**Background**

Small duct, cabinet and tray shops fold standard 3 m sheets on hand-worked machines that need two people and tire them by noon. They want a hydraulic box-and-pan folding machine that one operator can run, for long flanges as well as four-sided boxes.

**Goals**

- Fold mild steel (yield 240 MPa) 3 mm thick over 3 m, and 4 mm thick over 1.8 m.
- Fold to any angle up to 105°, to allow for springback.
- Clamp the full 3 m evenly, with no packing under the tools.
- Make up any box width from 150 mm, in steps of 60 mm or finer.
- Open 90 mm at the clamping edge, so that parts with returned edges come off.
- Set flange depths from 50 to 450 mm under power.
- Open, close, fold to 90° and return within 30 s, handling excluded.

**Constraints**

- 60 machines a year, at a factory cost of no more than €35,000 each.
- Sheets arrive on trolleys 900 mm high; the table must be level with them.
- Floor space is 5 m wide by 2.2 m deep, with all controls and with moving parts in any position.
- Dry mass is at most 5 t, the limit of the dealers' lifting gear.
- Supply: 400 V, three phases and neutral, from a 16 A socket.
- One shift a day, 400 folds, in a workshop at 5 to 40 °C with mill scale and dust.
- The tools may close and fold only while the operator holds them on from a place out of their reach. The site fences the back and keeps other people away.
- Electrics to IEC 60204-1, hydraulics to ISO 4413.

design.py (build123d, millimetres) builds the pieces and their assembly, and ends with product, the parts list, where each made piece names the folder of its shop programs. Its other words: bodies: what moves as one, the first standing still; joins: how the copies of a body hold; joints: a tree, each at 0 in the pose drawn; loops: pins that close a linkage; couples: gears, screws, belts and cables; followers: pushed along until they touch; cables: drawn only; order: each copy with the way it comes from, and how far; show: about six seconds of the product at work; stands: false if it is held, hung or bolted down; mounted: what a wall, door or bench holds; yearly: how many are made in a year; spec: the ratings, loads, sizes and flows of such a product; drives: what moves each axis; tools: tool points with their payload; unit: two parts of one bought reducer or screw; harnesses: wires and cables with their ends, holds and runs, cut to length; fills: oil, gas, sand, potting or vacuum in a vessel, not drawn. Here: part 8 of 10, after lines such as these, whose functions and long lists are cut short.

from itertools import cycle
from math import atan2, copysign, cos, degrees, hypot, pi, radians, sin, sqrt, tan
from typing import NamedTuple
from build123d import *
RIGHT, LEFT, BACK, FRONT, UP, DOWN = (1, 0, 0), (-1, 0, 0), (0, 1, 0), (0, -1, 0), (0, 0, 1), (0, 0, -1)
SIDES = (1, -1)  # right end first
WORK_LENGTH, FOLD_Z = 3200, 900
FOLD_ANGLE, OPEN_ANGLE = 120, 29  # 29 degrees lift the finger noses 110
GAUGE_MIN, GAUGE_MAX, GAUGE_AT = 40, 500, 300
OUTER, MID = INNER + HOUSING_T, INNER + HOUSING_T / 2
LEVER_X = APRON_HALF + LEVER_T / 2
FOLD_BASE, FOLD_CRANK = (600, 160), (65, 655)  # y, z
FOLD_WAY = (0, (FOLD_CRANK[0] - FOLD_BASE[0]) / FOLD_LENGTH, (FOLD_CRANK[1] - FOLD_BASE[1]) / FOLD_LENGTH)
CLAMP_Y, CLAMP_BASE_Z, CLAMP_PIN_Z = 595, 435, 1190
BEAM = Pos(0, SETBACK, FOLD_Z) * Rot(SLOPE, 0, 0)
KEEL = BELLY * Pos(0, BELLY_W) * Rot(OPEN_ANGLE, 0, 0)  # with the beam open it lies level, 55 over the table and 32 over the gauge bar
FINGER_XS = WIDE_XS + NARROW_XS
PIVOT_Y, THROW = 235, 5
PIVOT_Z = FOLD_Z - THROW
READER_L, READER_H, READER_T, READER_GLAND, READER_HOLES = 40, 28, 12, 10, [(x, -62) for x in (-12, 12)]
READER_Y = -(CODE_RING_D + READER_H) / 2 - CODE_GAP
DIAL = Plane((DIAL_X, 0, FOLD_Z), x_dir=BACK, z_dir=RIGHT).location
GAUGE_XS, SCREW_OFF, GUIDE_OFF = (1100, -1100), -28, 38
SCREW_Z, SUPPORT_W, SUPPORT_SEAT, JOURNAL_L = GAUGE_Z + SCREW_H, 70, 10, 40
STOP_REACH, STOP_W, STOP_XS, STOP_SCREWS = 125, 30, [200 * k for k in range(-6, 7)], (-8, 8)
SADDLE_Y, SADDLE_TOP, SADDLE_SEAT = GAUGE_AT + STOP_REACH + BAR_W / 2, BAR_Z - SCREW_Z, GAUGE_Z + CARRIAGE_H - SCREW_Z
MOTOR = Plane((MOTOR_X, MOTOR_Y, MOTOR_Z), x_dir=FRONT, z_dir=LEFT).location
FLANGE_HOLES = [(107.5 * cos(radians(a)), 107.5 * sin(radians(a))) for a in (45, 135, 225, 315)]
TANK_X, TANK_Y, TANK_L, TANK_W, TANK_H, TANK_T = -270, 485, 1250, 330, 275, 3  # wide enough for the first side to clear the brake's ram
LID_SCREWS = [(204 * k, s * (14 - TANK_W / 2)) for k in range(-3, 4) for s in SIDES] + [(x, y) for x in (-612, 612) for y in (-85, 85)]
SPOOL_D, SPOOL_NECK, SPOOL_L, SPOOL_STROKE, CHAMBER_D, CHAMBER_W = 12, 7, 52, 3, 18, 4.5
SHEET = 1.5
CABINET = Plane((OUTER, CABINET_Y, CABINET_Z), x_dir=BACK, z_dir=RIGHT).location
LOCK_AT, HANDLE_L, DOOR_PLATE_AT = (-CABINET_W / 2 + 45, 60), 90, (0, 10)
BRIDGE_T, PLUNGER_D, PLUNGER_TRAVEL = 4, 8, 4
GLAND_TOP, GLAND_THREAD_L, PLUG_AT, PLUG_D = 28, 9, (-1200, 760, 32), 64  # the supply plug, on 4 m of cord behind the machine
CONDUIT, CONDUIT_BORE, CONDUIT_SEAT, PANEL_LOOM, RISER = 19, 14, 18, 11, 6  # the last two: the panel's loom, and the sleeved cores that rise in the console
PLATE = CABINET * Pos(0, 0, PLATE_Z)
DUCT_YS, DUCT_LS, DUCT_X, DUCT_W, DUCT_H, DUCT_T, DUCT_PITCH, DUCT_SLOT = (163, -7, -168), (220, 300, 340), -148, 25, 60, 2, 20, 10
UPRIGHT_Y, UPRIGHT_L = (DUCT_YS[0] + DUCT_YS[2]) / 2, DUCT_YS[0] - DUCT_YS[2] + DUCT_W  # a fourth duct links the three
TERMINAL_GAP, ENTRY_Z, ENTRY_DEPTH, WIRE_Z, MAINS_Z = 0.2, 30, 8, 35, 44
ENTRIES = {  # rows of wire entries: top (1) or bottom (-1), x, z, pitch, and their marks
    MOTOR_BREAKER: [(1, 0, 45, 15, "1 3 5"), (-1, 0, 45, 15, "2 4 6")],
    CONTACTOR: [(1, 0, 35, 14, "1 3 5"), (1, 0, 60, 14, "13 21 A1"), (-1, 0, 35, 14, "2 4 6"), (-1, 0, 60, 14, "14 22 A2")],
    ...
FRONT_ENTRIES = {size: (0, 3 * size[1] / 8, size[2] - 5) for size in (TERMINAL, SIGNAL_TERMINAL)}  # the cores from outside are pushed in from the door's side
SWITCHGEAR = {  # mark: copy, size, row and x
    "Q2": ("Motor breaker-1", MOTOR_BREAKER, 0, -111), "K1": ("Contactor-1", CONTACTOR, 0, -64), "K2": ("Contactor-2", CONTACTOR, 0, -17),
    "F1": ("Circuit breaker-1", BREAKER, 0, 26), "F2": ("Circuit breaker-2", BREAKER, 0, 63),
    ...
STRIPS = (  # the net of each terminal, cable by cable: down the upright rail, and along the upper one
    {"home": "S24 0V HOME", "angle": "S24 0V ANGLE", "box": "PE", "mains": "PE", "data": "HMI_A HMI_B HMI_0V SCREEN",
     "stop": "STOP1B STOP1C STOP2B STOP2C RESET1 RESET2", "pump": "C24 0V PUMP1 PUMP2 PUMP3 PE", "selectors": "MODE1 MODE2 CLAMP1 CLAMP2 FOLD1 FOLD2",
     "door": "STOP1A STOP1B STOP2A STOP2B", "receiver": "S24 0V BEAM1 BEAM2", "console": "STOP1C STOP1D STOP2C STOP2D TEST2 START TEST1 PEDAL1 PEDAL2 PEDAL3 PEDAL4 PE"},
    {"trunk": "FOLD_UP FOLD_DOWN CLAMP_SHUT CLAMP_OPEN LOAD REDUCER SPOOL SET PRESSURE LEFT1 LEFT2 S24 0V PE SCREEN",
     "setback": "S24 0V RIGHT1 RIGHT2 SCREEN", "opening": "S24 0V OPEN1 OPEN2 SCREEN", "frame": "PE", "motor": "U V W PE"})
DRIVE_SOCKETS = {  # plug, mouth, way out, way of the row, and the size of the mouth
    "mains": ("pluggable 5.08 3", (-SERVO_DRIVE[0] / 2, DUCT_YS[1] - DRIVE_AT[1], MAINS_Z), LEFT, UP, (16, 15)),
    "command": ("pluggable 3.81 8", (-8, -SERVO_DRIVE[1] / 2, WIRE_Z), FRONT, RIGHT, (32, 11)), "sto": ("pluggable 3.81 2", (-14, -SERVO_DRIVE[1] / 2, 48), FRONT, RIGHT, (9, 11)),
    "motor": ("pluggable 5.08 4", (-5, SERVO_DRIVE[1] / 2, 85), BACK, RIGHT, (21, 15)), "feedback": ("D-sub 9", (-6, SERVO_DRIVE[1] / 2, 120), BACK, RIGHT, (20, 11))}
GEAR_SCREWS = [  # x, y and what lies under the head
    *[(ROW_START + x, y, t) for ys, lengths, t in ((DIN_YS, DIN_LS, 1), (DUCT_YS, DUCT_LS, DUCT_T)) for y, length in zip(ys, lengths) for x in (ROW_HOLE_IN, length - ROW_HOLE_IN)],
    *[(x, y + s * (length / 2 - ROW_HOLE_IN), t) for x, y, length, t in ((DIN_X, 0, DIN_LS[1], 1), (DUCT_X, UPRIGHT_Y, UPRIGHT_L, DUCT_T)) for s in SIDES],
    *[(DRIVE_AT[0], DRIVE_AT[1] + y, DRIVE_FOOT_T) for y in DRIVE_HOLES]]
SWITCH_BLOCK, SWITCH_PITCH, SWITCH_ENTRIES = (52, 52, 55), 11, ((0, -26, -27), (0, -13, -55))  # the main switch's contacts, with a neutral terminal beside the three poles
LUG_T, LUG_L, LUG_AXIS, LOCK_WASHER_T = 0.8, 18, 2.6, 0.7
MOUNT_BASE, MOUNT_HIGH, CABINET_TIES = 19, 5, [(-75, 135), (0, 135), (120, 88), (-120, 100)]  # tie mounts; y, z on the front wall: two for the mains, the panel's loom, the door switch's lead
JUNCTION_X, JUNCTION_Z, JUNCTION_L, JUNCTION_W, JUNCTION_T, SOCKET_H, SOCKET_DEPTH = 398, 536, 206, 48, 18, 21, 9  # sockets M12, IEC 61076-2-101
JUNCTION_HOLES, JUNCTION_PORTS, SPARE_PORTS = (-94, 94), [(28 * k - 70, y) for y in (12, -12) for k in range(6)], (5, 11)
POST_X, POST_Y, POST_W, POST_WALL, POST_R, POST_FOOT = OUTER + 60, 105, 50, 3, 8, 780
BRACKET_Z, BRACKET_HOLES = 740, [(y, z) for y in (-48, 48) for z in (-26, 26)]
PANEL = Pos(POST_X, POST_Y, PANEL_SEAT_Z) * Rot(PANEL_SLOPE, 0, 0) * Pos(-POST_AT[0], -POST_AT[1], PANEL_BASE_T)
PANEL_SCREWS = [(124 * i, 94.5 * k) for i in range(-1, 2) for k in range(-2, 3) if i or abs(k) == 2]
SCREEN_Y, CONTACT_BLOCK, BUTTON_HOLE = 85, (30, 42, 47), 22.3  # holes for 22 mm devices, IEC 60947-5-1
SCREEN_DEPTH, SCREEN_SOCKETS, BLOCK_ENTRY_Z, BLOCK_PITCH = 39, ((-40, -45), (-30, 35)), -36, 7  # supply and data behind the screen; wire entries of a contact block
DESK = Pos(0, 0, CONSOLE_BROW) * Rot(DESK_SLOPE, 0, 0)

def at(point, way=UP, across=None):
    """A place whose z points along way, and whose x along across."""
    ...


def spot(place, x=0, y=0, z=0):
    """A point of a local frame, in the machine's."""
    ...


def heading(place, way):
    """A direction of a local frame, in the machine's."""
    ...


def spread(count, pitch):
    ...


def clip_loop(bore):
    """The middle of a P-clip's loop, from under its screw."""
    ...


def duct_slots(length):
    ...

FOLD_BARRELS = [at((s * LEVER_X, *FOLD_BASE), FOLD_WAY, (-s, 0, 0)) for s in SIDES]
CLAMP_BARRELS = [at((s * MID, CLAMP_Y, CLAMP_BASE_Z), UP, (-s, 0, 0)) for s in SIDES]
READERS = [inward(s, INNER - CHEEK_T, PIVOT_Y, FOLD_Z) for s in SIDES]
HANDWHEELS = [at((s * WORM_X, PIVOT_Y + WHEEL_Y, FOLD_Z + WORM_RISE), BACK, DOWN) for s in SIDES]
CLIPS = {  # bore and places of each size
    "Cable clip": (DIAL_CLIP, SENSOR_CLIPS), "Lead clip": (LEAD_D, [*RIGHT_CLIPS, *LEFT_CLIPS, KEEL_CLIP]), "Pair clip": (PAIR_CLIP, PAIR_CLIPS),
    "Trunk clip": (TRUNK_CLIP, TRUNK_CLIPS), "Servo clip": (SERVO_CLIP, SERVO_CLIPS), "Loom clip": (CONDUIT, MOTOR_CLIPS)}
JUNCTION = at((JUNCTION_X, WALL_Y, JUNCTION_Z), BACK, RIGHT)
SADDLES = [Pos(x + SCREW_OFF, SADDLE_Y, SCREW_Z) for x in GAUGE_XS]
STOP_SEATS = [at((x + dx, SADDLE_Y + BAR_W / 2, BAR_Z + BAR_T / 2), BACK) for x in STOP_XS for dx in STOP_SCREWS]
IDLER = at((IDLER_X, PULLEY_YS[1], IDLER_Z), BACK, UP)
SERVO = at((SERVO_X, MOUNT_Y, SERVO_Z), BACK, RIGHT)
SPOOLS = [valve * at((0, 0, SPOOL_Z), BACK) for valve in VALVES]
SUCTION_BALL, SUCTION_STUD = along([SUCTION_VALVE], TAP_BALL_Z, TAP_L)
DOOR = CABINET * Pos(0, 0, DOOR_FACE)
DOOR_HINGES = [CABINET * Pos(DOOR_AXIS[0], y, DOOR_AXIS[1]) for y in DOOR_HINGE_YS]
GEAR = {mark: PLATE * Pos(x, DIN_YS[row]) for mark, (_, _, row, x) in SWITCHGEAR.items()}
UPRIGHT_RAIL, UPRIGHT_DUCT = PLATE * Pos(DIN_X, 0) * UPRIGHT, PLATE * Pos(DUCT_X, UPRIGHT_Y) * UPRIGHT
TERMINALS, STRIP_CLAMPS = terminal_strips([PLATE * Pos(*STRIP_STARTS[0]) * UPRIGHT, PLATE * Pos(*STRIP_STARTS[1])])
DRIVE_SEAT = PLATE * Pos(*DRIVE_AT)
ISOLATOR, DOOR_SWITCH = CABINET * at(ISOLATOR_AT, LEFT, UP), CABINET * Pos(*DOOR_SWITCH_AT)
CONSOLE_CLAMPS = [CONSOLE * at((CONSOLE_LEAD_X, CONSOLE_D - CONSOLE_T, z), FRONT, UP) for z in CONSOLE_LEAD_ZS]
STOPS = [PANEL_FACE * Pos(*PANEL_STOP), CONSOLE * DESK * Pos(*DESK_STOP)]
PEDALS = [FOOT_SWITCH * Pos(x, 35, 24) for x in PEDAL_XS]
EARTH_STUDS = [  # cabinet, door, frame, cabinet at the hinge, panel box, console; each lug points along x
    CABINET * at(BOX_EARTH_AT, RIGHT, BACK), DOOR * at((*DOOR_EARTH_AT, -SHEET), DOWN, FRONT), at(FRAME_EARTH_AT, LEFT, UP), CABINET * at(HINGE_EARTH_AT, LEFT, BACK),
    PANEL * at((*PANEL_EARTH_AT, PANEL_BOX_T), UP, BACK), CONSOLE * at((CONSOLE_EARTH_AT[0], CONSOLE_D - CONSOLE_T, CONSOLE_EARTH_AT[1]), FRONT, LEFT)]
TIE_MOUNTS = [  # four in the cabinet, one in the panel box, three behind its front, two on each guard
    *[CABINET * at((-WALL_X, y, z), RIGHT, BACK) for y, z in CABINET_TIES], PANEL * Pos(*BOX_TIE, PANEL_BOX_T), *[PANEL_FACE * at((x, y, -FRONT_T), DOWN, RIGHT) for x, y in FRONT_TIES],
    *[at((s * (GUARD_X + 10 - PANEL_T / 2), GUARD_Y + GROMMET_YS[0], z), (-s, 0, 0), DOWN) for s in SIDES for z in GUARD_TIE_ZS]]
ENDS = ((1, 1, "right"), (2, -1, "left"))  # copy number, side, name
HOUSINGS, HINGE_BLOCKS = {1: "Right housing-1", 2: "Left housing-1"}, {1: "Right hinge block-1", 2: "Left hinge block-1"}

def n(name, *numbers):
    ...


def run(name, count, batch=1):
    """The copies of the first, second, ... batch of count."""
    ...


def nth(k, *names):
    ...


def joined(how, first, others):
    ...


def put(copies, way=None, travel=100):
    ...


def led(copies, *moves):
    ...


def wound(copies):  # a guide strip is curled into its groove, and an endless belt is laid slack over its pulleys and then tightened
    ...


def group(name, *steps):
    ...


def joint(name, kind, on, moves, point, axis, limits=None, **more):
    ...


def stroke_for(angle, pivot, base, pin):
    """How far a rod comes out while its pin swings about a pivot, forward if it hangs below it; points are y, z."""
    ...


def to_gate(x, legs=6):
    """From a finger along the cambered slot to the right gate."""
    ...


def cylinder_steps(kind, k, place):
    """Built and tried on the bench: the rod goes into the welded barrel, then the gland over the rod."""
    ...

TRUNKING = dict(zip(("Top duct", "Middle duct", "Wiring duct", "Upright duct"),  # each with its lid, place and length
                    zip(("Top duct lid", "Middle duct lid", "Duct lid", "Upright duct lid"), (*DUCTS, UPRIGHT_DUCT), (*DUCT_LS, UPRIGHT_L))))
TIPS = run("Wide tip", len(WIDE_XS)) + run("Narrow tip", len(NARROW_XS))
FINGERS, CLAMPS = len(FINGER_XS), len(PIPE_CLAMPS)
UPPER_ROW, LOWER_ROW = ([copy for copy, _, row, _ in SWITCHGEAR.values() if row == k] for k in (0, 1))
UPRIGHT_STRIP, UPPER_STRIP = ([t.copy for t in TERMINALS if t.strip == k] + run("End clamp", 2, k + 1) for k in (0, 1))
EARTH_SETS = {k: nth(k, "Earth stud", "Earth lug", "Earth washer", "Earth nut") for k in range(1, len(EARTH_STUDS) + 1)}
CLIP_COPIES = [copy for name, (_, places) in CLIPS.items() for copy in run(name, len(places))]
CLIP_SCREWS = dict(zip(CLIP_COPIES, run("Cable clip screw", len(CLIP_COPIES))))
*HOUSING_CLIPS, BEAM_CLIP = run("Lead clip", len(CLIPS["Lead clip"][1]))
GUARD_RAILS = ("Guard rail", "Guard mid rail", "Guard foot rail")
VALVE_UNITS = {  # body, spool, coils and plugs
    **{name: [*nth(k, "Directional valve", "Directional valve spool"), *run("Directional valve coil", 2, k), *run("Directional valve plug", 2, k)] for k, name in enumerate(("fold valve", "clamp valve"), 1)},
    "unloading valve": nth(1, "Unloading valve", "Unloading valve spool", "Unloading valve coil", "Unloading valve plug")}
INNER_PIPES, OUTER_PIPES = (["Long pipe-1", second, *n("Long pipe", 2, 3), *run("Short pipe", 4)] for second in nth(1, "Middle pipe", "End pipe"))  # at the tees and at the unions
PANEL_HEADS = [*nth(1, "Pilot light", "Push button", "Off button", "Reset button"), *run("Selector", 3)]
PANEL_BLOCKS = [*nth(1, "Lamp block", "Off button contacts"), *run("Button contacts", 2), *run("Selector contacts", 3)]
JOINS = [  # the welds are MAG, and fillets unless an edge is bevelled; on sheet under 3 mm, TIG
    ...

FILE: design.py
    *joined("weld", "Console floor-1", ["Console back-1"]),
    *joined("weld", "Console desk-1", run("Console pillar", 2)),
    *joined("weld", "Console back-1", ["Earth stud-6"]),
    *joined("glue", "Console back-1", run("Cable clamp", len(CONSOLE_CLAMPS))),
    *joined("snap", "Panel front-1", ["Touch panel-1"]),
    *[[pipe, f"Pipe clamp half-{k}", "clamp"] for k, pipe in enumerate(2 * (OUTER_PIPES + INNER_PIPES), 1)],
    # a union nut drives a cutting ring into the pipe, and can be undone
    *[[pipe, fitting, "crimp"] for pipe, fitting in zip(INNER_PIPES + OUTER_PIPES, 2 * run("Pipe tee", 4) + run("Pipe union", 8))],
    *joined("crimp", "Throttle valve-1", nth(1, "Middle pipe", "End pipe")),
    ["Relief valve knob-1", "Relief valve-1", "press"],  # it comes fixed on the valve's spindle, which is turned to set the pressure and then locked
]

FOLD_STROKE = stroke_for(FOLD_ANGLE, (0, FOLD_Z), FOLD_BASE, FOLD_CRANK)  # apron, beam and left cylinders follow the right ones
OPEN_STROKE = stroke_for(OPEN_ANGLE, (PIVOT_Y, PIVOT_Z), (CLAMP_Y, CLAMP_BASE_Z), (CLAMP_Y, CLAMP_PIN_Z))
# These are the working strokes: a fold piston has 6 more beyond the widest angle, and a clamp piston 17 more beyond where the fingers meet the bed
PEDAL_PRESS = 6
SETBACK_HELD = {"right setback": 0, "left setback": 0}  # the worms lock the eccentrics while the beam swings
UNCLAMPED = {"right clamp stroke": -30, "left clamp stroke": -30}  # the setback is changed with the fingers off the bed

JOINTS = [
    joint("fold", "hinge", "frame", "apron", (0, 0, FOLD_Z), LEFT),
    *[joint(f"{end} setback", "hinge", "frame", f"{end} eccentric", (s * MID, PIVOT_Y, FOLD_Z), RIGHT, [-80, 80], after=UNCLAMPED, holds_by=nth(k, "Worm gearbox wheel", "Worm gearbox worm")) for k, s, end in ENDS],
    joint("clamp", "hinge", "right eccentric", "clamping beam", (MID, PIVOT_Y, PIVOT_Z), LEFT),
    joint("gauge", "slide", "frame", "back gauge", (GAUGE_XS[0] + GUIDE_OFF, SADDLE_Y, SCREW_Z), BACK, [GAUGE_MIN - GAUGE_AT, GAUGE_MAX - GAUGE_AT]),
    *[j for k, s, end in ENDS for j in (
        joint(f"{end} handwheel", "hinge", "frame", f"{end} handwheel", spot(HANDWHEELS[k - 1]), BACK),
        joint(f"{end} fold swing", "hinge", "frame", f"{end} fold barrel", spot(FOLD_BARRELS[k - 1]), RIGHT),
        joint(f"{end} fold stroke", "slide", f"{end} fold barrel", f"{end} fold rod", (s * LEVER_X, *FOLD_CRANK), FOLD_WAY, [0, FOLD_STROKE] if s > 0 else None),
        joint(f"{end} clamp swing", "hinge", "frame", f"{end} clamp barrel", spot(CLAMP_BARRELS[k - 1]), RIGHT),
        joint(f"{end} clamp stroke", "slide", f"{end} clamp barrel", f"{end} clamp rod", (s * MID, CLAMP_Y, CLAMP_PIN_Z), UP, [OPEN_STROKE, 0] if s > 0 else None, after=SETBACK_HELD),
        joint(f"{end} ball screw", "hinge", "frame", f"{end} ball screw", spot(SADDLES[k - 1]), BACK))],
    joint("servo", "hinge", "frame", "servo rotor", spot(SERVO), BACK),
    joint("idler", "hinge", "frame", "idler", spot(IDLER), BACK),
    joint("pump", "hinge", "frame", "pump rotor", spot(MOTOR), LEFT),
    *[joint(name, "slide", "frame", name, spot(spool), BACK, [start, SPOOL_STROKE]) for name, spool, start in zip(VALVE_UNITS, SPOOLS, (-SPOOL_STROKE, -SPOOL_STROKE, 0))],
    joint("suction valve", "hinge", "frame", "suction valve", spot(SUCTION_BALL), UP, [0, 90], holds_by=nth(1, "Suction valve ball", "Suction valve body")),
    joint("angle setting", "hinge", "apron", "angle ring", spot(DIAL), RIGHT, holds_by=["Clamping lever-1", "Dial hub-1"]),
    joint("cabinet door", "hinge", "frame", "cabinet door", spot(DOOR_HINGES[0]), UP, [0, 150], after={"door lock": 90}, holds_by="hand", lifts_off=True),
    joint("door lock", "hinge", "cabinet door", "door lock", spot(DOOR, *LOCK_AT), RIGHT, [0, 90], holds_by=nth(1, "Door lock spindle", "Door lock body")),
    joint("main switch", "hinge", "frame", "main switch", spot(ISOLATOR), FRONT, [0, 90], holds_by=nth(1, "Main switch knob", "Main switch plate")),
    joint("door switch", "slide", "frame", "door switch", spot(DOOR_SWITCH), RIGHT, [0, PLUNGER_TRAVEL]),
    joint("panel swivel", "hinge", "frame", "control panel", (POST_X, POST_Y, BRACKET_Z), UP, [-30, 45], holds_by=nth(1, "Post swivel", "Post bracket")),
    *[joint(name, "slide", on, name, spot(place), heading(place, DOWN), [0, 5]) for name, on, place in zip(("panel stop", "console stop"), ("control panel", "frame"), STOPS)],
    *[joint(name, "hinge", "frame", name, spot(place), RIGHT, [0, PEDAL_PRESS + 0.5]) for name, place in zip(("clamp pedal", "fold pedal"), PEDALS)],
]

UP_SLOPE, DOWN_SLOPE, OFF_FACE, BEHIND_FACE = (heading(BEAM, way) for way in (BACK, FRONT, UP, DOWN))
OFF_PANEL, INTO_PANEL, OFF_DESK, UNDER_DESK = (heading(place, way) for place in (PANEL, DESK) for way in (UP, DOWN))

FRAME_STEPS = [
    put("Bed web-1"), put(["Bed sole-1", *run("Bed knee", 2)], BACK), put(run("Bed rib", 4), UP, 300), put("Bed wall-1", BACK), put("Bed deck-1", UP), put("Bed riser-1", UP),
    put([*HINGE_BLOCKS.values(), *run("Sheet support", 6)], UP, 150), put(run("Hinge bridge", 2), UP, 150), put([*run("Gauge strut", 2), "Lead bar-1"], BACK), put(run("Gauge shelf", 2), UP, 200),
    put(HOUSINGS[1], RIGHT), put("Base rail-1", FRONT), put(run("Cross tie", 4), DOWN), put("Base rail-2", BACK), put(HOUSINGS[2], LEFT), put(run("Foot", 4), DOWN),
    put("Motor pad-1", BACK, 400), led(run("Anchor lug", 2), (0, 0, 80), (0, 200, 0)), put(run("Anchor boss", 2), BACK, 200),
    group("tank", put("Tank trough-1"), put("Tank suction end-1", RIGHT), put("Tank drain end-1", LEFT), put("Tank boss-1", RIGHT), put("Tank boss-2", LEFT),
          led("Tank boss-3", (-20, 0, 0), (0, 0, 300)), put("Tank baffle-1", UP, 300), put("Tank rim-1", UP)),
    put("@tank", BACK, 400),
    put(run("Levelling screw", 4), UP), put("Bed bar-1", UP), put(run("Bed bar screw", 16), UP),
]

APRON_STEPS = [
    *[step for k, s, _ in ENDS for step in (
        led(nth(2 * k - 1, "Hinge bearing outer ring", "Hinge bearing inner ring"), (60 * s, 0, 0), (0, -150, 0)),
        put(nth(2 * k, "Hinge bearing outer ring", "Hinge bearing inner ring"), (s, 0, 0)),
        *cylinder_steps("Fold", k, FOLD_BARRELS[k - 1]), put(f"@fold cylinder {k}", FRONT, 800), put(f"Anchor pin-{k}", (s, 0, 0), 180), led(f"Circlip-{6 + k}", (-20 * s, 0, 0), (0, 200, 0)),
        group(f"apron arm {k}", put(f"Apron arm-{k}"), put(f"Jack lug-{k}", DOWN), put(f"Pin bush-{k + 2}", (s, 0, 0))))],
    group("apron", put("Apron-1"), *[put(n("Apron blade", *range(k, 9, 2)), FRONT) for k in (1, 2)], put(run("Blade screw", 40), FRONT),
          *[step for k, s, _ in ENDS for step in (put(f"@apron arm {k}", (s, 0, 0)), put(run("Apron washer", 4, k), (s, 0, 0)), put(run("Apron bolt", 4, k), (s, 0, 0)))],
          put(run("Jack nut", 2), DOWN), put(run("Jack screw", 2), DOWN)),
    put("@apron", FRONT, 300), put([*run("Hinge spacer", 2), *run("Hinge thrust ring", 2)], UP, 150),
    *[step for k, s, _ in ENDS for step in (
        put(f"Hinge pin-{k}", (s, 0, 0), 220), put(f"Hinge set screw-{k}", UP), put(f"Bearing cover-{k}", (s, 0, 0)), put(run("Bearing cover screw", 3, k), (s, 0, 0)),
        led(f"Cylinder pin-{3 * k - 2}", (-95 * s, 0, 0), (0, 0, -400), (0, 800, 0)), led(f"Circlip-{3 * k - 2}", (12 * s, 0, 0), (0, -200, 0)),
        led(f"Grease nipple-{3 * k - 2}", (-30 * s, 0, 0), (0, 0, -400), (0, 800, 0)), led(f"Grease nipple-{6 + k}", (-20 * s, 0, 0), (0, 200, 0)))],
    group("dial", put("Dial cap-1"), *[put(c, LEFT) for c in (*nth(1, "Angle ring", "Dial hub"), run("Dial cap screw", 3))],
          *[put(c, RIGHT) for c in ("Angle scale-1", run("Scale screw", 2), *nth(1, "Pointer", "Pointer screw"), run("Clamping lever", 2))]),
    group("sensors", put("Sensor bracket-1"), put(run("Proximity sensor", 2), UP), put(n("Sensor nut", 1, 3), UP), put(n("Sensor nut", 2, 4), DOWN)),
    put("@sensors", RIGHT), put(run("Sensor bracket screw", 2), RIGHT), put("@dial", RIGHT), put("Dial set screw-1", UP),
    put(run("Cable clip", 2), RIGHT), put(run("Cable clip screw", 2), RIGHT),
]

GAUGE_STEPS = [
    *[step for k in (1, 2) for step in (
        group(f"free end {k}", put(f"Free support-{k}"), put(f"Gauge buffer-{2 * k - 1}", BACK)),
        group(f"fixed end {k}", put(f"Fixed support-{k}"), put(f"Gauge buffer-{2 * k}", FRONT)),
        group(f"gauge screw {k}", put(nth(k, "Ball screw", "Ball nut")), put(f"Gauge saddle-{k}", FRONT, 400), put(run("Ball nut screw", 4, k), BACK, 350),
              put(f"@free end {k}", FRONT), put(f"@fixed end {k}", BACK, 120), put(f"Ball screw locknut-{k}", BACK)),
        put(f"Gauge base-{k}", UP, 200), put(run("Gauge base screw", 4, k), UP, 200), put(f"Guide rail-{k}", UP, 200), put(run("Guide rail screw", 10, k), UP, 200),
        put(f"Guide carriage-{k}", BACK, 350),
        put(f"@gauge screw {k}", UP, 200), put([*run("Support screw", 6, k), *run("Saddle screw", 4, k)], UP, 200))],
    group("gauge bar", put("Gauge bar-1"), put(run("Gauge stop", len(STOP_XS)), FRONT), put(run("Gauge stop washer", len(STOP_SEATS)), BACK), put(run("Gauge stop screw", len(STOP_SEATS)), BACK)),
    put("@gauge bar", UP), put(run("Gauge bar screw", 4), UP),
    group("idler", put("Idler bolt-1"), put(nth(1, "Idler hub", "Idler wheel"), FRONT), put("Idler post-1", FRONT)),
    group("gauge drive", put("Drive plate-1"), put("Servo mount-1", BACK), put(run("Servo mount washer", 4), BACK), put(run("Servo mount screw", 4), BACK),
          put(nth(1, "Servo motor case", "Servo motor shaft"), FRONT), put(run("Servo screw", 4), FRONT, 150), put("@idler", BACK), put("Slot cover-1", FRONT), put("Idler nut-1", FRONT)),
    put("@gauge drive", BACK, 200), put(run("Drive plate screw", 4), BACK), led(run("Pulley key", 2), (0, 0, -6), (0, 100, 0)),
    put(nth(1, "Servo pulley", "Screw pulley"), BACK), put(n("Screw pulley", 2, 3), BACK),
    put(["Servo set screw-1", *run("Pulley set screw", 3)], UP), wound(nth(1, "Servo belt", "Cross belt")),
    group("belt cover", put("Belt cover-1"), put(run("Cover spacer", 4), FRONT), put("Belt cover end-1", LEFT), put("Belt cover end-2", RIGHT)),
    put("@belt cover", BACK), put(run("Belt cover screw", 4), FRONT),
]

BEAM_STEPS = [
    group("truss", put("Truss tie-1"), put("Truss post-1", DOWN_SLOPE), put("Crowning nut-1", DOWN_SLOPE)),
    group("clamping beam", put("Beam face-1"), put("Tool rail-1", DOWN_SLOPE), put("Beam belly-1", BEHIND_FACE), put(run("Beam rib", 4), BACK, 400),
          put("Beam keel-1", heading(KEEL, DOWN)), put("Beam back-1", heading(KEEL, BACK), 400),
          *[put(c, (s, 0, 0)) for k, s, _ in ENDS for c in nth(k, "Beam arm", "Lifting hook")], put("@truss", UP_SLOPE),
          *[put(f"Pivot bush-{k}", (s, 0, 0)) for k, s, _ in ENDS], put(nth(1, "Rating plate", "Warning plate"), OFF_FACE), put("Opening sensor-1", DOWN), put(run("Opening sensor screw", 2), DOWN),
          *[put(c, heading(KEEL, DOWN)) for c in (BEAM_CLIP, CLIP_SCREWS[BEAM_CLIP])],
          *[led(f"T-nut-{k}", *to_gate(x), Vector(DOWN_SLOPE) * 200) for k, x in enumerate(FINGER_XS, 1)],
          put(run("Finger stem", FINGERS), DOWN_SLOPE, 200), put(run("Stem bolt", FINGERS), DOWN_SLOPE, 200), put(TIPS, OFF_FACE), put(run("Tip screw", 3 * FINGERS), OFF_FACE)),
    put(run("Inner cheek", 2), UP, 300), *[put([f"Cheek dowel-{k}", *run("Side dowel", 2, k)], (s, 0, 0), 150) for k, s, _ in ENDS],
    put("@clamping beam", UP, 300), put(run("Pivot shim", 2), BACK, 200),
    *[step for k, s, _ in ENDS for step in (
        put(f"Eccentric shaft-{k}", (s, 0, 0), 200), led(f"Eccentric key-{k}", (0, 0, 20), (150 * s, 0, 0)),
        group(f"adjuster {k}", put(nth(k, "Worm gearbox case", "Worm gearbox cover", "Worm gearbox wheel", "Worm gearbox worm")),
              *[put(c, (-s, 0, 0)) for c in (f"Lock collar-{k}", run("Gearbox screw", 2, k), f"Outer cheek-{k}", run("Collar screw", 2, k))],
              put(f"Handwheel-{k}", BACK), put(f"Handwheel set screw-{k}", UP)),
        put(f"@adjuster {k}", (s, 0, 0), 200), put(run("Cheek screw", 4, k), (s, 0, 0), 200), put(f"Setback lock screw-{k}", BACK),
        *[led(c, (-40 * s, 0, 0), (0, 600, 0)) for c in (*nth(k, "Setback encoder ring", "Setback encoder head"), run("Encoder head screw", 2, k))], put(f"Encoder set screw-{k}", BACK),
        put(n("Pin bush", k + 4, k + 6), (s, 0, 0)), *cylinder_steps("Clamp", k, CLAMP_BARRELS[k - 1]),
        put(f"@clamp cylinder {k}", BACK, 300), put(n("Cylinder pin", 3 * k - 1, 3 * k), (s, 0, 0), 200),
        led(n("Circlip", 3 * k - 1, 3 * k), (-20 * s, 0, 0), (0, 300, 0)), put(n("Grease nipple", 3 * k - 1, 3 * k), (s, 0, 0)),
        led(f"Grease nipple-{8 + k}", (-30 * s, 0, 0), (0, 600, 0)))],
]

BED_CLIPS = CLIP_COPIES[CLIP_COPIES.index(BEAM_CLIP) + 1:]
CLIP_STEPS = [
    *[led(c, (-40 * s, 0, 0), (0, way, 0)) for s, way, clips in ((1, 800, HOUSING_CLIPS[:2]), (-1, -300, HOUSING_CLIPS[2:3]), (-1, 800, HOUSING_CLIPS[3:]))
      for c in (clips, [CLIP_SCREWS[clip] for clip in clips])],
    put([*BED_CLIPS, "Junction block-1"], BACK, 500), put([*[CLIP_SCREWS[clip] for clip in BED_CLIPS], *run("Junction block screw", 2)], BACK, 500),
    *[led(c, (-40, 0, 0), (0, 400, 0)) for c in EARTH_SETS[3]],
]

PIPE_STEPS = [
    put(run("Pipe clamp half", CLAMPS), BACK, 500),
    *[step for k, pipe in enumerate(INNER_PIPES[:4], 1) for step in (
        led(f"Short pipe-{k}", (0, 10, 0), (400, 0, 0), (0, 500, 0)), led(f"Pipe tee-{k}", (25, 0, 0), (0, 500, 0)),
        led(pipe, (20, 0, 0), (0, 10, 0), (0, 0, 23.5 if k > 1 else -23.5), (-420, 0, 0), (0, 500, 0)))],
    *[led(c, (25, 0, 0), (0, 500, 0)) for c in nth(1, "Throttle valve", "End pipe")],
    *[led(run("Pipe union", 4, k), (30 * s, 0, 0), (0, 500, 0)) for k, s, _ in ENDS],
    put(run("Pipe clamp half", CLAMPS, 2), BACK, 500), put(run("Pipe clamp screw", 2 * CLAMPS), BACK, 500),
]

PORT_STEPS = [
    *[led(n("Burst valve", k, k + 2), (-25 * s, 0, 0), (0, 700, 0)) for k, s, _ in ENDS],
    *[led(f"Hose bend-{first + 2 * k - 2}", (-25 * s, 0, 0), (0, 0, -150 if first == 2 else -1), (0, 700, 0)) for k, s, _ in ENDS for first in (2, 1, 5, 6)],
]

OIL_STEPS = [
    led("Suction strainer-1", (-60, 0, 0), (0, 0, 280), (0, 400, 0)), put("Drain plug-1", LEFT, 30), put(nth(1, "Suction valve body", "Suction valve ball"), RIGHT, 30), put("Suction stud-1", RIGHT),
    put("Oil level gauge-1", BACK), led(run("Level gauge nut", 2), (0, -40, 0), (0, 0, 200), (0, 300, 0)),
    group("tank lid", put("Tank lid-1"), put("Tank boss-4", DOWN), put(nth(1, "Manifold", "Return filter", "Filler breather"), UP, 120), put(run("Manifold screw", 4), DOWN), put(run("Filter screw", 2), UP),
          put([*run("Gallery plug", 3), "Pressure switch-1"], BACK), put(run("Gallery plug", 3, 2), FRONT),
          put(n("Hose elbow", 1, 3), BACK), put(n("Hose elbow", 2, 4), FRONT), put(nth(1, "Hose stud") + nth(2, "End plug"), RIGHT), led("End plug-1", (-20, 0, 0), (0, 0, 150)),
          *[led(f"Hose stud-{k + 1}", (-20 * s, 0, 0), (0, 0, 150)) for k, s, _ in ENDS],
          put(run("Valve O-ring", 12), UP), put(nth(1, "Counterbalance valve", "Overload valve"), UP), put(nth(1, "Relief valve", "Relief valve knob"), UP),
          put(run("Valve O-ring", 4, 4), UP), put("Pilot check valve-1", UP), put(run("Valve O-ring", 4, 5), UP),
          put(run("Valve O-ring", 4, 8), UP), put(VALVE_UNITS["unloading valve"], UP, 150), put("Reducing valve-1", UP), put(run("Valve O-ring", 28)[-8:], UP),
          *[put(VALVE_UNITS[name], UP, 150) for name in ("fold valve", "clamp valve")], put([*run("Valve screw", 8), *run("Long valve screw", 4)], UP, 250)),
    put("Tank gasket-1", BACK, 400), led("@tank lid", (0, 0, 95), (0, 500, 0)), led("Pressure gauge-1", (0, 0, 20), (0, 400, 0)),
    *[led(f"Lid bolt-{k}", (0, 0, 30), *([(TANK_L / 2 + 90 - x, 0, 0)] if x > 0 else []), (0, 550, 0)) for k, (x, _) in enumerate(LID_SCREWS, 1)],
    group("pump set", put(nth(1, "Pump motor case", "Pump motor shaft")), put("Conduit gland-3", RIGHT), put("Pump coupling-1", LEFT), put("Coupling set screw-1", BACK), put("Bell housing-1", LEFT, 150),
          *[led(f"Flange bolt-{k}", (32, 0, 0), (0, -2 * x, 0)) for k, (x, _) in enumerate(FLANGE_HOLES, 1)],
          put(nth(1, "Vane pump case", "Vane pump shaft"), LEFT), put(run("Pump screw", 2), LEFT, 150), put("Hose elbow-5", UP), put("Suction elbow-1", DOWN)),
    led("@pump set", (0, 0, 30), (0, 500, 0)), *[led(run("Motor bolt", 2, k), (0, 0, 27), (0, -100 * s, 0)) for k, s, _ in ENDS],
]

ELECTRIC_STEPS = [  # the plate is wired on the bench; door, lids and covers go on after the cables behind them
    group("switchgear", put("Mounting plate-1"), put([*nth(1, "DIN rail", "Servo drive", *TRUNKING), *run("Short DIN rail", 2)], RIGHT),
          *[put(run(name, len(GEAR_SCREWS)), RIGHT, 200) for name in ("Switchgear lock washer", "Switchgear screw")],
          *[put(c, RIGHT, 200) for c in (*UPPER_ROW, *LOWER_ROW, *UPRIGHT_STRIP, *UPPER_STRIP, "End clamp-5")], *[put(f"{lid}-1", RIGHT) for lid, _, _ in TRUNKING.values()]),
    group("cabinet", put("Cabinet-1"), put([*run("Plate standoff", 4), *n("Earth stud", 1, 4), "Door switch bracket-1"], RIGHT, 250), put("Cabinet rim-1", RIGHT), led(run("Door hinge nut", 4), (0, -40, 0), (200, 0, 0)),
          put([*run("Conduit gland", 2), "Dial gland-1"], UP), put(nth(1, "Cable gland", "Mains gland", "Sensor gland"), DOWN),
          led(nth(1, "Servo cable gland", "Field cable gland"), (20, 0, 0), (0, 0, -50), (200, 0, 0)), put(run("Back gland nut", 2), LEFT),
          led([*run("Gland nut", 2), "Sensor gland nut-1"], (0, 0, -50), (200, 0, 0)), led([*run("Gland nut", 2, 2), "Sensor gland nut-2"], (0, 0, 50), (200, 0, 0)),
          put("@switchgear", RIGHT, 250), put(run("Mounting plate screw", 4), RIGHT, 250), led(run("Tie mount", 4), (0, 25, 0), (200, 0, 0)),
          put(nth(1, "Door switch", "Door switch plunger"), RIGHT), led(run("Door switch screw", 2), (0, 0, 40), (100, 0, 0)),
          *[led(c, (0, 30 * s, 0), (150, 0, 0)) for k, s in zip((1, 4), SIDES) for c in EARTH_SETS[k][1:]]),
    put("@cabinet", RIGHT, 200), put(run("Cabinet screw", 4), RIGHT, 250),
    put(nth(1, "Main switch plate", "Main switch knob"), FRONT), led("Main switch contacts-1", (0, 30, 0), (0, 0, -30), (200, 0, 0)), put("Mains plug-1", BACK),
    *[led(c, (0, -30, 0), (0, 0, 200), (0, 500, 0)) for c in ("Terminal box lid-1", run("Terminal box screw", 4))],
    put(nth(1, "Post bracket", "Post swivel"), RIGHT, 250), put(run("Post bracket screw", 4), RIGHT, 250),
    group("control panel", put("Panel box-1"), put("Panel base-1", INTO_PANEL), put("Panel post-1", DOWN),
          *[put(c, OFF_PANEL, 150) for c in (*EARTH_SETS[5], "Tie mount-5", *nth(1, "Panel rim", "Panel gasket"), run("Panel spacer", len(PANEL_SCREWS)))]),
    put("@control panel", UP, 1000), put(run("Post set screw", 2), RIGHT, 200),
    group("panel front", put("Panel front-1"), put(["Touch panel-1", *PANEL_HEADS], OFF_PANEL), put(nth(1, "Emergency stop collar", "Emergency stop head"), OFF_PANEL),
          put([*PANEL_BLOCKS, "Emergency stop contacts-1", *n("Tie mount", 6, 7, 8)], INTO_PANEL)),
    put("@panel front", OFF_PANEL), put(run("Panel screw", len(PANEL_SCREWS)), OFF_PANEL),
    *[step for k, s, _ in ENDS for step in (
        group(f"guard {k}", put(f"Guard stile-{k}"), put(nth(k, *GUARD_RAILS), FRONT), put(f"Guard post-{k}", FRONT), put(run("Guard panel", 2, k), (s, 0, 0)),
              *[put(c, (-s, 0, 0)) for c in (*nth(k, "Light beam plate", "Light beam sensor"), run("Light beam screw", 2, k), run("Tie mount", 2, k + 4))], put(f"Grommet-{2 * k}", DOWN),
              led(f"Grommet-{2 * k - 1}", (0, 0, 20), (-60 * s, 0, 0))),
        put(f"@guard {k}", FRONT), led(run("Guard screw", 2, k), (0, -60, 0), (-100 * s, 0, 0), (0, -800, 0)))],
    group("console", put("Console floor-1"), put("Console back-1", BACK), put("Console side-1", RIGHT), put("Console side-2", LEFT), put("Console desk-1", FRONT, 300),
          led(run("Console pillar", 2), (0, 0, -150), (0, -300, 0)), *[put(c, FRONT, 300) for c in (*EARTH_SETS[6], run("Cable clamp", len(CONSOLE_CLAMPS)))],
          put([*nth(1, "Foot switch base", "Foot switch hood"), *run("Pedal", 2)], FRONT, 250), led(run("Foot switch screw", 4), (0, 0, 40), (0, -250, 0)),
          put("Push button-2", OFF_DESK), put(nth(2, "Emergency stop collar", "Emergency stop head"), OFF_DESK),
          led(["Button contacts-3", "Emergency stop contacts-2"], Vector(UNDER_DESK) * 150, (0, -300, 0)), put("Cable gland-2", BACK), led("Gland nut-5", (0, -15, 0), (0, 0, 150), (0, -300, 0))),
    put("@console", FRONT, 400), led("Console cover-1", (0, 0, -60), (0, -300, 0)), led(run("Console cover screw", 2), Vector(UNDER_DESK) * 60, (0, -300, 0)),
    group("cabinet door", put("Cabinet door-1"), *[put(nth(k, "Door hinge socket half", "Door hinge pin half"), BACK) for k in (1, 2)], put("Earth stud-2", LEFT),
          put(nth(1, "Door lock body", "Door lock spindle"), RIGHT), put("Door plate-1", RIGHT),
          *[put(c, LEFT) for c in EARTH_SETS[2][1:] + nth(1, "Door lock nut", "Door lock cam", "Door lock bolt")]),
    put("Door seal-1", RIGHT), led("@cabinet door", (0, 15, 0), (200, 0, 0)), put(run("Door hinge screw", 4), BACK),
]

# Wiring
# Supply: 400 V, three phases, neutral and earth, fused on site with 16 A; the cord goes straight to the main switch Q1.
# Pump motor 4 kW, 8.2 A: motor breaker Q2 and the contactors K1 and K2 in series. Gauge servo 0.75 kW, 230 V, 4 A: breaker F1. Supply G1, 24 V dc, 10 A: breaker F2.
# The 24 V part by three fuses: F3 for five valve solenoids of 1.25 A (two at a time) and the reducing valve's of 0.8 A, F4 for the controls, F5 for the sensors. 0 V is earthed at one point.
# The cabinet's door switch and both stop buttons lie in the two channels of the safety relay K3, which drops both contactors, the drive's safe torque off and the valves, and reads the mirror contacts back.
# The safety controller A2 reads light beam, opening sensor, setback encoders, pedals, start button and the spool's monitor, and feeds unloading, reducing and directional valves by separate outputs.
# The controller A1 reads dial sensors, selectors and clamp pressure, switches the directional valves, sets the reducing valve, and talks to A2, touch panel and servo drive.
# The beam closes and the apron rises only while a pedal and the console's start button are both held. A broken light beam stops the valves, not the pump.
# This holds right down to the sheet. The fingers' height is that of the end ones, worked out from the beam's angle, the lift of each eccentric and the camber.
#   The beam opens to the height set on the touch panel, which also shows both setbacks.
# Earth: the earth terminals bite into their rails; wires lead from them to motors and valves, and to studs on cabinet, frame, panel and console, which are kept free of paint.
# The cabinet loses about 70 W through 0.6 m2 of free sheet, 21 K above the room, and needs no fan.

PUMP_AMPS, SERVO_AMPS, SUPPLY_AMPS, COIL_AMPS, REDUCER_AMPS, BRANCH_AMPS, SIGNAL_AMPS = 8.2, 4, 1.3, 1.25, 0.8, 0.4, 0.1
VALVE_AMPS, CONTROL_AMPS, SENSOR_AMPS = 2 * COIL_AMPS + REDUCER_AMPS, 1.5, 0.6
LINE_AMPS = (PUMP_AMPS + SERVO_AMPS, PUMP_AMPS + SUPPLY_AMPS, PUMP_AMPS, SERVO_AMPS)  # L1, L2, L3 and N
PHASE, NEUTRAL, EARTH, THIN_EARTH, CONTROL = "2.5 mm2 black", "2.5 mm2 light blue", "2.5 mm2 green-yellow", "1.5 mm2 green-yellow", "0.5 mm2 dark blue"  # colours of IEC 60204-1
DATA_CABLE, DATA_CORES = "2x2x0.14 screened twisted-pair cable", "white, brown, green, screen"
ENCODER_LEAD, ENCODER_CORES = "4x0.25 screened drag-chain cable", "brown, blue, black, white, screen"
IN_CONDUIT, FAN_Z, LEVEL = f"conduit {CONDUIT_BORE}", CABINET_TIES[2][1], DUCT_H - 12  # the last: as high as a wire passes a duct's wall under the lid
POWER_LANES, CONTROL_LANES = (spread(4, 4), (38, 42, 46, 50)), (spread(7, 2.2), range(22, 35, 2))  # across a duct and above the plate: the mains wires lie over those for 24 V
UPRIGHT_ROW, LANE_LEAD, OUTSIDE_DUCTS, DATA_LANES, STRIP_BACK = 3, 30, 110, (9, 18, 14), 28  # the data cables lie lowest
SWITCH_FACE = ISOLATOR * Pos(0, 0, -SHEET)
CUT_IN_PLACE = 0  # a wire that is bent by hand along its way is as long as that way


def wire_end(on, by, place, **more):
    """The plug or the wires come out along the place's z; the pins count along its x."""
    return {"on": on, "by": by, "at": spot(place), "out": heading(place, UP), "row": heading(place, RIGHT), **more}


def ferrules(on, place, marks, pitch, **more):
    names = marks.split()
    return wire_end(on, "ferrule", place, pins={name: spot(place, x) for name, x in zip(names, spread(len(names), pitch))}, **more)


def terminal_end(group):
    """A group of terminals from the front; each pin has the name of its net."""
    row = [t for t in TERMINALS if t.cable == group]
    pitch = row[0].size[0] + TERMINAL_GAP
    entry = row[0].seat * at(FRONT_ENTRIES[row[0].size], UP, RIGHT if row[0].strip else LEFT)
    return ferrules(row[len(row) // 2].copy, entry * Pos(pitch * (len(row) - 1) / 2, 0), " ".join(t.net for t in row), pitch)


def before(group, z=FAN_Z):
    """The point in front of a group of terminals at which its wires turn toward it; z: how far from the cabinet's back."""
    return (spot(CABINET, z=z)[0], *terminal_end(group)["at"][1:])


def drive_end(socket, **more):
    plug, point, out, row, _ = DRIVE_SOCKETS[socket]
    return wire_end("Servo drive-1", plug, DRIVE_SEAT * at(point, out, row), **more)


def block_end(on, head, sheet, side, marks):
    return ferrules(on, head * at((0, side * CONTACT_BLOCK[1] / 2, BLOCK_ENTRY_Z - sheet), (0, side, 0), RIGHT), marks, BLOCK_PITCH)


def lug_end(k):
    return wire_end(f"Earth stud-{k}", "ring M6", EARTH_STUDS[k - 1] * at((LUG_L, 0, 2 + LUG_AXIS), RIGHT, UP), drawn=f"Earth lug-{k}")


def port_end(k, **more):
    return wire_end("Junction block-1", "M12 5", JUNCTION * at((*JUNCTION_PORTS[k], SOCKET_H), UP, BACK), keyed=f"marker {k + 1}", **more)


def reader_end(k):
    side = SIDES[k - 1]
    return wire_end(f"Setback encoder head-{k}", "lead", READERS[k - 1] * at((-side * (READER_L / 2 + READER_GLAND), READER_Y, READER_T / 2), (-side, 0, 0), UP))


def breakout(place):
    """The bundle runs along the place's z."""
    return {"at": spot(place), "along": heading(place, UP)}


def strip_end(place):
    """Where a jacket ends."""
    return {"by": "strip", **breakout(place)}


def hold(copy, place, how="by"):
    return {how: copy, **breakout(place)}


def clipped(name, k):
    bore, places = CLIPS[name]
    return hold(f"{name}-{k}", places[k - 1] * at(clip_loop(bore), BACK))


def clip_row(name, xs):
    """The holds of a row of clips along the bed, and the way through them with 1 mm to spare."""
    holds = {f"clip {k}": clipped(name, k) for k in range(1, len(xs) + 1)}
    return holds, [step for clip in holds for step in (xs[0] - xs[1] + 1, clip)][1:]


def gripped(copy, gland, way=(0, 0, 0)):
    return hold(copy, gland * Pos(*way[1:], GLAND_THREAD_L))


def seated(k, gland):
    """A conduit in its fitting."""
    return hold(f"Conduit gland-{k}", gland * Pos(0, 0, GLAND_TOP - CONDUIT_SEAT / 2))


def tied(k, d):
    return hold(f"Tie mount-{k}", TIE_MOUNTS[k - 1] * at((0, 0, MOUNT_HIGH + d / 2), RIGHT), "tie")


def on_floor(d, rests):
    """The points at which the floor carries a cord, and the cord's way over them."""
    holds = {f"floor {k}": breakout(at((x, y, d / 2), way)) for k, (_, (x, y), way) in enumerate(rests, 1)}
    return holds, [step for name, (lead, *_) in zip(holds, rests) for step in (*lead, name)]


def inside(*points):
    return [spot(CABINET, *point) for point in points]


def dressed(start, *way, **more):
    return {"via": [start, CUT_IN_PLACE, *way], "dressed": True, **more}


def chain(net, size, amps, *pins):
    """Wires from pin to pin."""
    return [[net, a, b, size, amps] for a, b in zip(pins, pins[1:])]


def cable(kind, d, start, finish, nets, colours, amps=SIGNAL_AMPS, pins=None, far_pins=None):
    """Its cores take the pins in their order unless these are named."""
    nets = nets.split()
    columns = [marks.split() if marks else [str(k) for k in range(1, len(nets) + 1)] for marks in (pins, far_pins)]
    loads = amps if isinstance(amps, tuple) else len(nets) * (amps,)
    return {"kind": kind, "d": d, "from": start, "to": finish, "cores": [list(core) for core in zip(nets, *columns, colours.split(", "), loads)]}


def sensor_lead(kind, d, start, group, colours, pins=None):
    """A cable that ends on its group of terminals."""
    nets = (STRIPS[0] | STRIPS[1])[group]
    return cable(kind, d, start, group, nets, colours, pins=pins, far_pins=nets)


def tails(link, side, size, pins):
    """A cable's cores, from where its jacket ends to these pins."""
    return [[net, f"{link[side]}.{k}", pin, colour if "mm2" in colour else f"{size} {colour}", amps] for k, ((net, _, _, colour, amps), pin) in enumerate(zip(link["cores"], pins), 1)]


def pins_of(name, marks):
    return [f"{name}.{mark}" for mark in marks.split()]


def harness(name, after, ends, holds, runs, wires=(), cables=()):
    return {"name": name, "after": after, "ends": ends, "holds": holds, "runs": runs, "wires": list(wires), "cables": list(cables)}


class Clamp(NamedTuple):
    """Where a wire on the mounting plate ends: the name of that end, the pin, the end itself, its duct, and the way from it into the duct."""
    name: str
    pin: str
    end: dict
    duct: int
    way: list


def into_duct(duct, end):
    """Through the nearest slot to the duct's middle."""
    _, place, length = list(TRUNKING.values())[duct]
    x, y, z = spot(place.inverse(), *end["at"])
    slot = min(duct_slots(length), key=lambda slot: abs(slot - x))
    if abs(y) > 45:
        return [spot(place, slot + max(-2, min(x - slot, 2)), out, min(z, LEVEL)) for out in (copysign(DUCT_W, y), 0)]
    return [spot(place, x if abs(x - slot) < 3.5 else slot - (x - slot) / 2 * (abs(y) > 1), 0, min(z, LEVEL))]


def plate_clamps():
    """Each is known by its device and its mark, or by a group of terminals and a net."""
    seats = [(f"{mark}.{name}", copy, GEAR[mark] * at((x + dx, side * size[1] / 2, z), (0, side, 0), RIGHT), row + (side < 0))
             for mark, (copy, size, row, _) in SWITCHGEAR.items() for side, x, z, pitch, marks in ENTRIES[size] for name, dx in zip(marks.split(), spread(len(marks.split()), pitch))]
    seats += [(f"{t.cable}.{t.net}", t.copy, t.seat * at((0, -t.size[1] / 2, ENTRY_Z), FRONT, RIGHT), 1 if t.strip else UPRIGHT_ROW) for t in TERMINALS]
    clamps = {pin: Clamp(pin.replace(".", " "), "1", end, duct, into_duct(duct, end)) for pin, copy, seat, duct in seats for end in [wire_end(copy, "ferrule", seat)]}
    for name, socket, duct, count in (("drive", "mains", 1, 3), ("command", "command", 2, 8), ("sto", "sto", 2, 2)):
        clamps |= {f"{name}.{k}": Clamp(name, str(k), drive_end(socket), duct, into_duct(duct, drive_end(socket))) for k in range(1, count + 1)}
    for mark, x, z in zip("2 4 6 N".split(), spread(4, SWITCH_PITCH), POWER_LANES[1]):
        seat = SWITCH_FACE * at(SWITCH_ENTRIES[1], DOWN, RIGHT) * Pos(x, 0)
        way = [spot(seat, z=25), *[spot(UPRIGHT_DUCT, duct_slots(UPRIGHT_L)[0], y, z) for y in (-32, 0)]]
        clamps[f"Q1.{mark}"] = Clamp(f"Q1 {mark}", "1", wire_end("Main switch contacts-1", "ferrule", seat, after="Main switch contacts-1"), 0, way)
    return clamps


def along_ducts(start, finish, aside, height):
    """A wire from one clamp to another in a lane of its own, by way of the upright duct if they lie at different ones."""
    corners = [Vector(DUCT_X, DUCT_YS[clamp.duct]) for clamp in (start, finish) if start.duct != finish.duct and clamp.duct != UPRIGHT_ROW]
    first, last = (Vector(spot(PLATE.inverse(), *clamp.way[-1])[:2]) for clamp in (start, finish))
    path = [first, *corners, last]
    lead_in, lead_out = ([a + (b - a).normalized() * LANE_LEAD + (Vector(aside, 0) if clamp.duct == UPRIGHT_ROW else Vector(0, aside))] * ((b - a).length > 2.5 * LANE_LEAD)
                         for clamp, (a, b) in ((start, path[:2]), (finish, path[:-3:-1])))
    turns = [corner + Vector(aside, aside) for corner in corners if min((corner - point).length for point in (first, last)) > DUCT_SLOT]
    lane = [spot(PLATE, point.X, point.Y, height) for point in (*lead_in, *turns, *lead_out)]
    way_out = finish.way[::-1][(last - first).length < DUCT_SLOT / 2:]  # through facing slots a wire goes straight across
    legs = {duct: (b - a).length for duct, a, b in zip(dict.fromkeys((start.duct, *[UPRIGHT_ROW] * bool(corners), finish.duct)), path, path[1:])}
    longest = max(legs, key=legs.get)
    mostly = {"in": f"{list(TRUNKING)[longest]}-1"} if 2 * legs[longest] > sum(legs.values()) + OUTSIDE_DUCTS else {}
    return dressed(start.name, *start.way, *lane, *way_out, finish.name, **mostly)


def plate_harness(name, lanes, wires, links=()):
    """Each wire is laid by itself. A data cable loses its jacket in the duct, a little before each of its ends."""
    clamps, lanes = plate_clamps(), cycle([(aside, height) for height in lanes[1] for aside in lanes[0]])
    ends, runs, rows, cables = {}, [], [], []
    for net, a, b, *rest in wires:
        a, b = clamps[a], clamps[b]
        ends |= {a.name: a.end, b.name: b.end}
        runs.append(along_ducts(a, b, *next(lanes)))
        rows.append([net, f"{a.name}.{a.pin}", f"{b.name}.{b.pin}", *rest])
    for height, (kind, d, nets, colours, stubs) in zip(DATA_LANES, links):
        strips = [f"{clamps[pins[0]].name} strip" for pins, _ in stubs]
        cables.append(cable(kind, d, *strips, nets, colours))
        for strip, side, (pins, way) in zip(strips, ("from", "to"), stubs):
            row = [clamps[pin] for pin in pins]
            x, y, _ = spot(PLATE.inverse(), *row[len(row) // 2].way[-1])
            ends |= {strip: strip_end(PLATE * at(Vector(x, y, height) + Vector(way) * STRIP_BACK, way)), **{clamp.name: clamp.end for clamp in row}}
            runs += [dressed(strip, *points[::-1], end) for end, points in {clamp.name: clamp.way for clamp in row}.items()]
            rows += tails(cables[-1], side, "0.14 mm2", [f"{clamp.name}.{clamp.pin}" for clamp in row])
        corner = [spot(PLATE, DUCT_X, DUCT_YS[2], height)] * (stubs[1][1] == FRONT)
        runs.append(dressed(strips[0], *corner, strips[1]))
    return harness(name, "End clamp-5", ends, {}, runs, rows, cables)


POWER_WIRES = [  # where two wires share a clamp, they share a twin ferrule
    *[wire for k, pole, amps, net in zip((1, 2, 3), (1, 3, 5), LINE_AMPS, "UVW") for wire in (
        [f"1L{k}", f"Q1.{pole + 1}", f"Q2.{pole}", PHASE, amps], [f"2L{k}", f"Q2.{pole + 1}", f"K1.{pole}", PHASE, PUMP_AMPS],
        [f"3L{k}", f"K1.{pole + 1}", f"K2.{pole}", PHASE, PUMP_AMPS], [net, f"K2.{pole + 1}", f"motor.{net}", PHASE, PUMP_AMPS])],
    ["1L1", "Q2.1", "F1.1", PHASE, SERVO_AMPS], ["1L2", "Q2.3", "F2.1", PHASE, SUPPLY_AMPS], *chain("N", NEUTRAL, SERVO_AMPS, "Q1.N", "F1.3", "F2.3"),
    ["4L", "F1.2", "drive.1", "1.5 mm2 black", SERVO_AMPS], ["4N", "F1.4", "drive.2", "1.5 mm2 light blue", SERVO_AMPS],
    ["5L", "F2.2", "G1.L", "1.5 mm2 black", SUPPLY_AMPS], ["5N", "F2.4", "G1.N", "1.5 mm2 light blue", SUPPLY_AMPS],
    ["PE", "mains.PE", "frame.PE", EARTH, 0], ["PE", "motor.PE", "drive.3", EARTH, 0], ["PE", "trunk.PE", "G1.PE", THIN_EARTH, 0],
]
CONTROL_WIRES = [
    *[["+24V", f"G1.P{k}", f"F{k + 2}.1", "1.5 mm2 dark blue", amps] for k, amps in enumerate((VALVE_AMPS, CONTROL_AMPS, SENSOR_AMPS), 1)],
    ["0V", "G1.M", "X0.16", "1.5 mm2 dark blue", VALVE_AMPS + CONTROL_AMPS + SENSOR_AMPS], ["0V", "X0.8", "trunk.0V", "1 mm2 dark blue", VALVE_AMPS], ["PE>0V", "box.PE", "X0.15", THIN_EARTH, 0],
    ["V24", "F3.2", "K3.33", "0.75 mm2 dark blue", VALVE_AMPS], ["SAFE24", "K3.34", "A2.VQ", "0.75 mm2 dark blue", VALVE_AMPS], ["ENABLE", "A2.Q2", "A1.1L", CONTROL, COIL_AMPS],
    ["C24", "F4.2", "XC.4", CONTROL, CONTROL_AMPS], ["S24", "F5.2", "XS.4", CONTROL, SENSOR_AMPS],
    *[[net, f"{block}.{k}", pin, CONTROL, BRANCH_AMPS] for net, block, takers in (
        ("C24", "XC", {1: "K3.A1", 2: "K2.13", 3: "pump.C24", 5: "K3.13", 6: "K3.23", 7: "A2.A1", 8: "A1.L"}),
        ("S24", "XS", {1: "trunk.S24", 2: "setback.S24", 3: "opening.S24", 5: "home.S24", 6: "angle.S24", 7: "receiver.S24"}),
        ("0V", "X0", {1: "K1.A2", 2: "K2.A2", 3: "home.0V", 4: "angle.0V", 5: "pump.0V", 6: "setback.0V", 7: "opening.0V", 9: "receiver.0V", 10: "K3.A2", 11: "A2.A2", 12: "A1.M", 13: "sto.2"}))
      for k, pin in takers.items()],
    *[[f"STOP{k}{link}", a, b, CONTROL, SIGNAL_AMPS] for k in (1, 2) for link, a, b in (
        ("A", f"K3.S{k}1", f"door.STOP{k}A"), ("B", f"door.STOP{k}B", f"stop.STOP{k}B"), ("C", f"stop.STOP{k}C", f"console.STOP{k}C"), ("D", f"console.STOP{k}D", f"K3.S{k}2"))],
    *[[net, a, b, CONTROL, SIGNAL_AMPS] for net, a, b in (("RESET3", "K1.22", "K2.22"), ("RESET4", "K2.21", "K3.S34"), ("RUNNING", "K2.14", "A1.I8"), ("STO", "K3.24", "sto.1"))],
    *chain("PUMP3", CONTROL, BRANCH_AMPS, "pump.PUMP3", "K1.14", "K1.A1", "K2.A1"),
    *[[net, pin, f"{group}.{net}", CONTROL, amps] for group, amps, nets, pins in (
        ("stop", SIGNAL_AMPS, "RESET1 RESET2", "K3.S33 K1.21"), ("pump", BRANCH_AMPS, "PUMP1 PUMP2", "K3.14 K1.13"),
        ("console", SIGNAL_AMPS, "TEST1 TEST2 PEDAL1 PEDAL2 PEDAL3 PEDAL4 START", "A2.T1 A2.T2 A2.I1 A2.I2 A2.I3 A2.I4 A2.I5"), ("receiver", SIGNAL_AMPS, "BEAM1 BEAM2", "A2.I6 A2.I7"),
        ("trunk", COIL_AMPS, "FOLD_UP FOLD_DOWN CLAMP_SHUT CLAMP_OPEN LOAD", "A1.Q0 A1.Q1 A1.Q2 A1.Q3 A2.Q1"), ("trunk", REDUCER_AMPS, "REDUCER", "A2.Q3"),
        ("trunk", SIGNAL_AMPS, "SPOOL SET PRESSURE LEFT1 LEFT2", "A2.I8 A1.AO A1.AI A2.AI1 A2.AI2"), ("setback", SIGNAL_AMPS, "RIGHT1 RIGHT2", "A2.AI3 A2.AI4"),
        ("opening", SIGNAL_AMPS, "OPEN1 OPEN2", "A2.AI5 A2.AI6"), ("home", SIGNAL_AMPS, "HOME", "A1.I0"), ("angle", SIGNAL_AMPS, "ANGLE", "A1.I1"),
        ("selectors", SIGNAL_AMPS, "MODE1 MODE2 CLAMP1 CLAMP2 FOLD1 FOLD2", "A1.I2 A1.I3 A1.I4 A1.I5 A1.I6 A1.I7"))
      for net, pin in zip(nets.split(), pins.split())],
]
